# 15 ml conical centrifuge tube with screw cap

**Who needs it**
- Research and clinical labs measure, mix, store and spin small samples, then pour or pipette the liquid off the pellet.
- The tube is used once and thrown away.

**Business**
- 20 million capped tubes a year.
- Factory cost aim: under €0.06 each, cap included.

**What it must do**
- Hold 15 ml below the closed cap.
- Show the level to the nearest 0.25 ml from 2 to 14 ml, with marks within 3% of true volume.
- Survive 12,000 x g in a fixed-angle rotor with conical pockets, holding 14 ml of liquid up to 1.2 g/ml.
- Stay tight at 95 kPa inside, the air-transport rule for specimens.
- Open and close in gloves: at most 1.5 turns and 0.6 N·m.

**What it must fit**
- Rack and rotor holes of 17.2 to 17.5 mm, up to 100 mm deep.
- Pocket floors with a cone of about 25 degrees included. The tube's cone must be 20 to 23 mm long and 15.3 to 15.9 mm across at its top.
- Racks with holes 24 mm apart, all filled.
- Rotor lids: at most 125 mm long with the cap on.
- At most 8 g empty, with the cap.

**Environment**
- Freezer at -80 °C; autoclave at 121 °C, where the user may loosen the cap.
- Outside wiped with 70% ethanol or bleach.
- Delivered sterile. Nothing that touches the sample may shed or leach glue, ink or lubricant.

# The design

## What the spin and the holes dictate

The rotor sets the worst load. The pocket carries the cone, but a 17.2 mm hole doesn't touch the lower barrel, so the knee where barrel meets cone holds the liquid alone. With tubes held about 30 degrees from upright, I estimate 4 MPa there with 14 ml of water at 12,000 x g, and 4.9 MPa at 1.2 g/ml. A rotor that holds them flatter puts more on it.

The other loads are small. The leak test pushes on the cap with 0.095 MPa × π/4 × 14.9² = 17 N. Closing may take up to 0.6 N·m.

The holes fix the outside. A 16.9 mm barrel leaves 0.3 mm in the tightest hole. It tapers at 0.35 degrees a side to 15.8 mm at the knee. A cone 22.5 mm long then runs down to a tip of 6 mm before its edge is rounded, at 24.6 degrees included.

## Choices weighed

| Choice | Option | Outcome |
|---|---|---|
| Plastic | Polystyrene or ordinary PET | Soften below 121 °C |
| | Polycarbonate | Takes the heat, but costs more |
| | **Polypropylene (PP)** | Takes the heat, ethanol and bleach; milky, but the level shows through about 1 mm |
| Seal | Liner or O-ring | 20 million more pieces to buy and fit, against the €0.06 aim |
| | Flat rim alone | Only as tight as the user's last twist |
| | **Springy lip moulded in the cap** | No extra piece |
| Thread, 7 mm long, 2 mm pitch | One start | 7 / 2 = 3.5 turns; the limit is 1.5 |
| | Six starts | Helix about 12 degrees, above PP's friction angle of about 11: it can back off |
| | **Three starts** | 7 / 6 = 1.17 turns, helix about 6 degrees |
| Barrel wall | 1.06 mm throughout | Knee stress about 34 MPa, margin about 1.1 |
| | 1.6 mm throughout | About 1.4 g heavier and 1.6 ml smaller: misses 8 g and 15 ml |
| | **1.06 mm at the top, 1.29 mm at the knee** | Plastic goes where the pressure is |

## A wall that thickens downwards

The bore gets 0.5 degrees of draft against 0.35 outside. That difference alone grows the wall from 1.06 mm under the neck to 1.29 mm at the knee, and the steeper bore also frees the core. Hoop stress at the knee is 4.9 × 7.27 / 1.29 = 28 MPa. I estimate that the wall gives at about 6.8 MPa of pressure, a margin of 1.4 with the dense liquid and 1.7 with water.

Inside, the cone follows the outside down to a rounded floor 1.6 mm above the tip, where the pellet packs.

## Room for a thread

A thread kept within the barrel's 16.9 mm would not work: with ridges 0.75 mm high its root would be 15.4 mm, leaving 0.25 mm of wall around a 14.9 mm mouth. Holes are at most 100 mm deep, so the neck can be wider above them. It starts at 110 mm and is 17.5 mm across, with a 19 mm thread. The mouth wall is then 1.3 mm, stiff enough to seal against.

The cap is 22.2 mm across, so upright neighbours at 24 mm pitch keep 1.8 mm between them.

## Sealing without a liner

A thin ring under the cap's top enters the mouth. It is 3 mm long and 0.45 mm thick at its root, and its bead measures 15.1 mm in a 14.9 mm bore. Bead and bore are each held to ±0.06 mm, so the squeeze stays between 0.08 and 0.32 mm: the loosest pair still touches. The nominal strain is at most 0.2 / 15.1 = 1.3%. I estimate about 100 N of contact force round the rim, to be tested. Pressure inside pushes the lip outwards and adds to it.

Above the bead the lip narrows to 14.7 mm at its root, so it can flex without rubbing there. The nose is 14.8 mm and the mouth opens to 15.9 mm at the rim, so the lip finds its way in.

The rim then lands on the cap's ceiling, which is both the stop and a second seal. The skirt touches nothing at its lower edge. Cap and tube are the same plastic, so they shrink together in the freezer and the squeeze remains.

## A scale that follows the bore

The cone holds about 1.35 ml. Above it the bore widens, so a millilitre is 7.2 mm tall at the bottom and 5.9 mm at the top. Each tick's height is worked out from the inside shape. There are 27 ticks, one every 0.5 ml from 1.5 to 14.5 ml, with longer ones at whole millilitres; the eye halves the gap to reach 0.25 ml. Without numbers the user would have to count up from the lowest tick, so the printing puts 2 to 14 at the ends of the long ones.

The ticks are troughs 0.1 mm deep with ink printed over them, so the mark remains if wiping wears the ink. The numbers are ink alone and would go with it. The model shows the troughs, but no ink or numbers. The barrel shrinks about 1.6% × 7.9 = 0.13 mm off the cavity once cold. That is more than the trough's depth, so the ticks should release without a side slide if the core draws out first. A warm tube has shrunk less, so this needs a moulding test.

## Two pieces, two moulds

| Piece | Material | Process | What it asks of the shape |
|---|---|---|---|
| Tube | Medical PP, uncoloured | Injection moulding, then printing | Taper inside and out; barrel wall thickest towards the gate; a seamless barrel |
| Cap | Medical PP, green | Injection moulding | Ribs along the pull; a bead shallow enough to strip; a grip for the mould while the thread unscrews |

At 20 million a year, a 32-cavity mould makes 625,000 shots. At an assumed 20 s each that is about 3,500 hours, so one mould per piece is enough.

The tube's cavity is one round piece, with splits only at the neck thread. The core forms the bore and a stripper ring the rim, so no seam crosses a seal. The gate sits in a 0.3 mm dimple in the tip, which keeps its mark off the pocket floor.

The cap's core is a threaded sleeve round a centre pin. The pin draws back first, which gives the lip room to bend inwards as the bead leaves the sleeve. Twenty-four notches inside the lower edge stop the cap turning while the sleeve unscrews.

Nothing is bought as a finished part: only resin, green concentrate, ink and bags.

## From mould to bag

1. Mould both pieces; check bore, bead and thread.
2. Surface-treat the tubes, print the ticks and numbers, and cure the ink.
3. Screw the caps on with a torque-limited chuck.
4. Test samples for leaks and spin strength.
5. Pack in bags, printed with the 14 ml limit for freezing if the buyer agrees to it, and sterilise by gamma radiation, using a PP grade stabilised for it.

## Check against the brief

| Target | Verdict |
|---|---|
| 20 million a year | Met on the assumed cycle, one 32-cavity mould per piece |
| Under €0.06 | Not costed: resin, moulding, printing, capping, packing and sterilising must be added up before release; served by two pieces, one plastic, no liner and a tapered wall |
| 15 ml below the cap | Met: 15.9 ml below the lip |
| Read to 0.25 ml, 2 to 14 ml | Met: ticks every 0.5 ml, with a printed number at each whole millilitre |
| Marks within 3% | To be tested; hardest at the 2 ml mark, where 3% is about 0.4 mm of height |
| 12,000 x g | To be tested; estimated margin of the wall 1.4, less in a rotor that holds tubes flatter than 30 degrees from upright. Test for leaks too: in a steep rotor the liquid's slanted surface can reach the cap |
| 95 kPa | To be tested, also after long storage with the cap shut: PP creeps, and the loosest pair starts with only 0.08 mm of squeeze |
| 1.5 turns | Met: 1.17 |
| 0.6 N·m | To be tested; estimate 0.45 |
| Holes | Met: 16.9 mm barrel; cap edge at 110 mm |
| Pocket cone | Met: 22.5 mm long, 15.8 mm at its top, 24.6 degrees |
| 24 mm pitch | Met in holes 100 mm deep: 1.8 mm between upright caps, about 0.8 mm if two lean together in 17.5 mm holes. To be tested in shallower racks, where tubes lean further |
| 125 mm long | Met: 120.5 mm |
| 8 g | Met: about 7 g |
| -80 °C | Missed with a full 15 ml, the rest to be tested: PP turns brittle in the cold. 14 ml of water freezes to about 15.3 ml, which fits below the lip; a full 15 ml would need about 16.4 ml, which does not. This stays open: either the barrel grows by about 4 mm, which adds 0.5 ml and keeps within 125 mm, or the buyer agrees to the 14 ml limit on the bag, which is still to be asked |
| 121 °C | To be tested; half a turn lifts the cap 3 mm, which takes the bead out of the mouth to vent |
| Ethanol and bleach | To be tested on the ink; PP resists both |
| Sterile, clean contact | To be tested; the sample meets only PP and the cap's green pigment, and the ink is outside |

Three weak spots remain. A swing-out bucket at the same speed would put 6 to 7 MPa on the knee, and the wall gives at about 6.8, so it needs an adapter that fits the barrel. The bag must warn of this too, which isn't planned yet. The tube can't stand by itself. The rim has no pouring spout, since it has to seal all the way round.

design.py (build123d, millimetres) builds the pieces and their assembly, and ends with product, the parts list, where each made piece names the folder of its shop programs. Its other words: bodies: what moves as one, the first standing still; joints: a tree, each at 0 in the pose drawn; holds_by: the pair that keeps a setting, or hand, or load; stops: copies that meet at the end of a range; order: each copy with the way it comes from, and how far; show: about six seconds of the product at work; stands: false if it is held, hung or bolted down; comes_out: pulls right out; tube: a soft hose that may be pinched shut; yearly: how many are made in a year; spec: the ratings, loads, sizes and flows of such a product; lead: screwed in along its way; tolerances: datums, sizes and fits that matter, by piece.

FILE: design.py
"""15 ml conical centrifuge tube with a plug-seal screw cap."""
from math import cos, pi, radians, sin, tan

from build123d import *


# Tube, from its tip at z = 0. Barrel and cone are a standard "tube 15", for rack and rotor holes of 17.2 to 17.5
TUBE_L = 119.3  # to the rim inside the cap
BARREL_D, BARREL_DRAFT = 16.9, 0.35  # under the neck, tapering to 15.8 at the knee
BORE_DRAFT = 0.5  # more than outside: the wall grows to 1.3 at the knee, where a spin loads it most
CONE_L, KNEE_R = 22.5, 6
TIP_D, TIP_R = 6, 1.8
FLOOR, FLOOR_R = 1.6, 1.2  # inside the tip
NECK_D = 17.5
MOUTH_D, LEAD_IN, LEAD_IN_L = 14.9, 0.5, 1  # where the plug seals

# Gates, in the middle of the tube's tip and of the cap's top: a dimple keeps each mark below the face
GATE_D, DIMPLE_D, DIMPLE_H = 1, 2.4, 0.3

# Thread, the maker's own, right hand: round ridges 0.75 high on the neck, and 0.4 of play in the cap.
# Both halves are drawn plain at one diameter
THREAD_D, PITCH, STARTS = 19, 2, 3
THREAD_L, FLANK = 7, 0.6
LAND = 1  # plain neck above the thread

# Ticks: one every 0.5 ml, long at whole millilitres
HALF_ML = [ml + 0.5 for ml in range(1, 15)]
WHOLE_ML = range(2, 15)
TICK_R, TICK_DEPTH = 0.4, 0.1
SHORT_ARC, LONG_ARC = 42, 68
TICK_START = 180 - LONG_ARC / 2  # from +x: the scale faces -x

# Cap, from its lower edge at z = 0
CAP_D, CAP_H, CAP_DRAFT = 22.2, 10.5, 1
CROWN_R, EDGE_R, BAND_H = 1.5, 0.3, 1.8
RIBS, RIB_H, FLUTE_R = 48, 0.3, 0.5
CAP_TOP, INSIDE_R = 1.2, 0.5  # flat top to write on
SKIRT_D = 19.9  # plain mouth that centres the cap on the neck
NOTCHES, NOTCH_W, NOTCH_DEPTH, NOTCH_H = 24, 1.2, 0.5, 0.6  # in that mouth, for the mould's holding teeth
PLUG_D, PLUG_L, ROOT_R = 14.7, 3, 0.3  # its root clears the mouth, so that it can flex
PLUG_WALL, PLUG_DRAFT = 0.45, 2.5  # a springy lip that thins from its root
BEAD_PRESS = 0.2  # on the diameter; cap and tube are one plastic, so cold takes none of it
NOSE_D, NOSE_L = 14.8, 0.8  # ramp up to the bead's crest
SEAL_BAND = 0.06  # plus or minus, on the bead and the mouth

LEAN, TURN = 28, 44
CELSIUS = [-80, 121]  # freezer to autoclave; there the cap is backed off half a turn, to vent the tube

CEILING = CAP_H - CAP_TOP  # the rim seats here: the stop, and a second seal
NECK_Z = TUBE_L - CEILING  # the neck begins at the shut cap's lower edge
THREAD_TOP = TUBE_L - LAND
THREAD_Z = THREAD_TOP - THREAD_L
SKIRT_L = THREAD_Z - NECK_Z
LEAD = PITCH * STARTS
OPEN = 360 * THREAD_L / LEAD  # degrees until the threads part: 1.17 turns
PLUG_Z = CEILING - PLUG_L
BEAD_D, BEAD_Z = MOUTH_D + BEAD_PRESS, PLUG_Z + NOSE_L
PLUG_BORE = PLUG_D - 2 * PLUG_WALL
NOSE_BORE = PLUG_BORE + 2 * PLUG_L * tan(radians(PLUG_DRAFT))
SEAT_Z = NECK_Z + BEAD_Z  # where the shut cap's bead lies in the mouth
TAPER, BORE_TAPER = tan(radians(BARREL_DRAFT)), tan(radians(BORE_DRAFT))


def outer_radius(z):
    """Of the barrel, or below it of the cone."""
    knee = BARREL_D / 2 - TAPER * (NECK_Z - CONE_L)
    return knee + (z - CONE_L) * (TAPER if z > CONE_L else (knee - TIP_D / 2) / CONE_L)


def bore_radius(z):
    """Of the barrel and the neck."""
    return MOUTH_D / 2 + BORE_TAPER * (z - SEAT_Z)


KNEE_BORE = bore_radius(CONE_L)
RIM_BORE = bore_radius(TUBE_L - LEAD_IN_L) + LEAD_IN
WALL = outer_radius(CONE_L) - KNEE_BORE
FLOOR_BORE = outer_radius(FLOOR) - WALL


def level(ml):
    """Height in the barrel to which so many millilitres fill the upright tube."""
    in_cone = pi / 3 * (CONE_L - FLOOR) * (FLOOR_BORE**2 + FLOOR_BORE * KNEE_BORE + KNEE_BORE**2)
    radius = (KNEE_BORE**3 + 3 * BORE_TAPER * (1000 * ml - in_cone) / pi) ** (1 / 3)
    return CONE_L + (radius - KNEE_BORE) / BORE_TAPER


def corner(half, r, z):
    """The corner of a half section at (r, z)."""
    return half.vertices().sort_by_distance((r, z, 0))[0]


def make_dimple():
    """The hollow round a gate, below a face at z = 0."""
    with BuildPart() as dimple:
        Cone(DIMPLE_D / 2 - DIMPLE_H, DIMPLE_D / 2, DIMPLE_H, align=(Align.CENTER, Align.CENTER, Align.MAX))
    return dimple.part


def make_bore():
    """The room inside the tube."""
    with BuildPart() as bore:
        with BuildSketch(Plane.XZ) as half:
            Polygon((0, FLOOR), (FLOOR_BORE, FLOOR), (KNEE_BORE, CONE_L),
                    (RIM_BORE - LEAD_IN, TUBE_L - LEAD_IN_L), (RIM_BORE, TUBE_L), (0, TUBE_L), align=None)
            fillet(corner(half, FLOOR_BORE, FLOOR), FLOOR_R)
            fillet(corner(half, KNEE_BORE, CONE_L), KNEE_R - WALL)
        revolve(axis=Axis.Z)
    return bore.part


def make_tube():
    bore, dimple = make_bore(), make_dimple()
    with BuildPart() as tube:
        # Tip, cone, barrel, thread and rim
        with BuildSketch(Plane.XZ) as half:
            Polygon((0, 0), (TIP_D / 2, 0), (outer_radius(CONE_L), CONE_L), (BARREL_D / 2, NECK_Z),
                    (NECK_D / 2, THREAD_Z - FLANK), (THREAD_D / 2, THREAD_Z), (THREAD_D / 2, THREAD_TOP),
                    (NECK_D / 2, THREAD_TOP + FLANK), (NECK_D / 2, TUBE_L), (0, TUBE_L), align=None)
            fillet(corner(half, TIP_D / 2, 0), TIP_R)
            fillet(corner(half, outer_radius(CONE_L), CONE_L), KNEE_R)
        revolve(axis=Axis.Z)
        # Bore, and the gate's dimple in the tip
        add([bore, Rot(180, 0, 0) * dimple], mode=Mode.SUBTRACT)
        # Ticks: shallow round troughs under the ink
        for marks, arc in ((HALF_ML, SHORT_ARC), (WHOLE_ML, LONG_ARC)):
            with BuildSketch(Plane.XZ.rotated((0, 0, TICK_START))):
                with Locations([(outer_radius(z) - TICK_DEPTH + TICK_R, z) for z in map(level, marks)]):
                    Circle(TICK_R)
            revolve(axis=Axis.Z, revolution_arc=arc, mode=Mode.SUBTRACT)
    return tube.part


def make_cap():
    crown = CAP_D / 2 - CAP_H * tan(radians(CAP_DRAFT))
    plug_in, dimple = PLUG_BORE / 2, make_dimple()
    with BuildPart() as cap:
        with BuildSketch(Plane.XZ) as half:
            # Top and threaded skirt
            Polygon((SKIRT_D / 2, 0), (CAP_D / 2, 0), (crown, CAP_H), (0, CAP_H), (0, CEILING),
                    (THREAD_D / 2, CEILING), (THREAD_D / 2, SKIRT_L), (SKIRT_D / 2, NOTCH_H), align=None)
            # Plug: its nose leads it into the tube's mouth, where its bead is squeezed and seals
            Polygon((plug_in, CEILING), (NOSE_BORE / 2, PLUG_Z), (NOSE_D / 2, PLUG_Z), (BEAD_D / 2, BEAD_Z),
                    (PLUG_D / 2, CEILING - LEAD_IN_L), (PLUG_D / 2, CEILING), align=None)
            fillet(corner(half, crown, CAP_H), CROWN_R)
            fillet(corner(half, CAP_D / 2, 0), EDGE_R)
            fillet(corner(half, THREAD_D / 2, CEILING), INSIDE_R)
            fillet([corner(half, r, CEILING) for r in (plug_in, PLUG_D / 2)], ROOT_R)
        revolve(axis=Axis.Z)
        add(Pos(0, 0, CAP_H) * dimple, mode=Mode.SUBTRACT)
        # Notches inside the lower edge
        with BuildSketch():
            with PolarLocations(SKIRT_D / 2, NOTCHES):
                RectangleRounded(2 * NOTCH_DEPTH, NOTCH_W, NOTCH_DEPTH / 2)
        extrude(amount=NOTCH_H, mode=Mode.SUBTRACT)
        # Grip: drafted flutes above the plain band leave the ribs
        with PolarLocations(CAP_D / 2 - RIB_H + FLUTE_R, RIBS):
            with Locations(Rot(0, -CAP_DRAFT, 0) * Pos(0, 0, BAND_H)):
                Cone(FLUTE_R, 1.1 * FLUTE_R, CAP_H, align=(Align.CENTER, Align.CENTER, Align.MIN), mode=Mode.SUBTRACT)
    return cap.part


POSE = Pos(0, 0, 1) * Rot(0, LEAN, 0) * Rot(0, 0, TURN)
AXIS = [sin(radians(LEAN)), 0, cos(radians(LEAN))]


def placed(x, y, z):
    return list((POSE * Pos(x, y, z)).position)


MOUTH = placed(0, 0, TUBE_L)
CAP_GRIP = placed(0, -CAP_D / 2, NECK_Z + CAP_H / 2)
THREAD = {"d": THREAD_D, "pitch": PITCH, "starts": STARTS}
NECK_THREAD = {**THREAD, "male": True, "from": [0, 0, THREAD_Z], "to": [0, 0, THREAD_TOP]}
CAP_THREAD = {**THREAD, "male": False, "from": [0, 0, SKIRT_L], "to": [0, 0, SKIRT_L + THREAD_L]}
ON_CAP = {"joint": "unscrew", "grip": "Cap-1", "at": CAP_GRIP, "hold": "Tube-1", "by": [["Cap-1", "Tube-1"]], "source": "worked"}

if __name__ == "__main__":
    assembly = Compound(children=[
        POSE * make_tube(),  # Tube-1
        POSE * Pos(0, 0, NECK_Z) * make_cap(),  # Cap-1
    ])

product = {
    "name": "15 ml conical centrifuge tube with screw cap",
    "yearly": 20_000_000,
    "pieces": {
        "Tube": {"folder": "tube", "material": "PP medical", "finish": "clear", "threads": [NECK_THREAD]},
        "Cap": {"folder": "cap", "material": "PP medical", "finish": "#06843f plastic", "threads": [CAP_THREAD]},
    },
    "bodies": {"tube": ["Tube-1"], "cap": ["Cap-1"]},
    # At OPEN the threads have parted, and the cap lifts straight off
    "joints": [{"name": "unscrew", "type": "screw", "on": "tube", "moves": "cap", "at": MOUTH, "axis": AXIS,
                "pitch": LEAD, "range": [0, OPEN], "comes_out": True, "holds_by": ["Cap-1", "Tube-1"]}],
    "stops": [{"joint": "unscrew", "at": 0, "between": ["Cap-1", "Tube-1"]}],
    # The cap is screwed over the last THREAD_L of its way only
    "order": [{"put": ["Tube-1"]}, {"put": ["Cap-1"], "from": AXIS, "travel": 15, "lead": LEAD, "at": MOUTH}],
    "show": [{"move": {"unscrew": OPEN}, "seconds": 3}, {"move": {"unscrew": 0}, "seconds": 3}],
    "stands": False,
    # Mouth and bead are held close, so that the loosest pair seals and the tightest shuts by hand
    "tolerances": {
        "Tube": {"features": [{"at": [MOUTH_D / 2, 0, SEAT_Z], "size": [-SEAL_BAND, SEAL_BAND], "ra": 0.4}]},
        "Cap": {"features": [{"at": [BEAD_D / 2, 0, BEAD_Z], "size": [-SEAL_BAND, SEAL_BAND], "ra": 0.4}]},
    },
    "spec": {
        "grams": 7,
        # In a fixed-angle rotor the pocket carries the cone, and the free barrel the liquid's 4 to 4.9 MPa at the knee;
        # it would give at 6.8. A swing-out bucket at this speed needs an adapter that fits the barrel
        "rcf": 12000,
        "mates": [["Tube-1", "tube 15"]],
        "wetted": ["Tube-1", "Cap-1"], "meets": ["water", "ethanol", "bleach", "autoclave"],
        "range_c": CELSIUS, "celsius": CELSIUS,
        # A leak test, and the highest closing torque
        "loads": [{"in": "Tube-1", "bar": 0.95}, {"joint": "unscrew", "newton_metres": 0.6}],
        "flows": [{"of": "water", "bar": 0.95, "in": placed(0, 0, level(14)), "out": placed(0, -(SKIRT_D + BARREL_D) / 4, NECK_Z - 1),
                   "open": {"unscrew": OPEN}, "shut": {"unscrew": 0}}],
        "acts": [
            # Weights are the empty tube's; 15 ml add 0.15 N
            {"act": "lift", "mate": "bench", "grip": "Tube-1", "at": placed(0, -BARREL_D / 2, level(11)), "from": 0, "to": 100,
             "by": ["weight"], "curve": [[0, 0.07], [100, 0.07]], "source": "worked"},
            # N mm: the rim lets go, the bead drags until it leaves the mouth, then the thread runs free
            {"act": "screw cap open", **ON_CAP, "from": 0, "to": OPEN,
             "curve": [[0, 0], [3, 280], [10, 190], [72, 180], [100, 10], [OPEN, 10]]},
            # The nose ramps into the mouth, the bead drags, then the rim seats
            {"act": "screw cap close", **ON_CAP, "from": OPEN, "to": 0,
             "curve": [[OPEN, 10], [100, 10], [72, 250], [60, 180], [10, 190], [0, 450]]},
            {"act": "tube into hole", "mate": "tube 15 hole", "grip": "Cap-1", "at": CAP_GRIP, "from": 100, "to": 0,
             "by": ["weight"], "curve": [[100, -0.07], [0, -0.07]], "source": "worked"},
            {"act": "tube from hole", "mate": "tube 15 hole", "grip": "Cap-1", "at": CAP_GRIP, "from": 0, "to": 100,
             "by": ["weight"], "curve": [[0, 0.07], [100, 0.07]], "source": "worked"},
        ],
    },
}
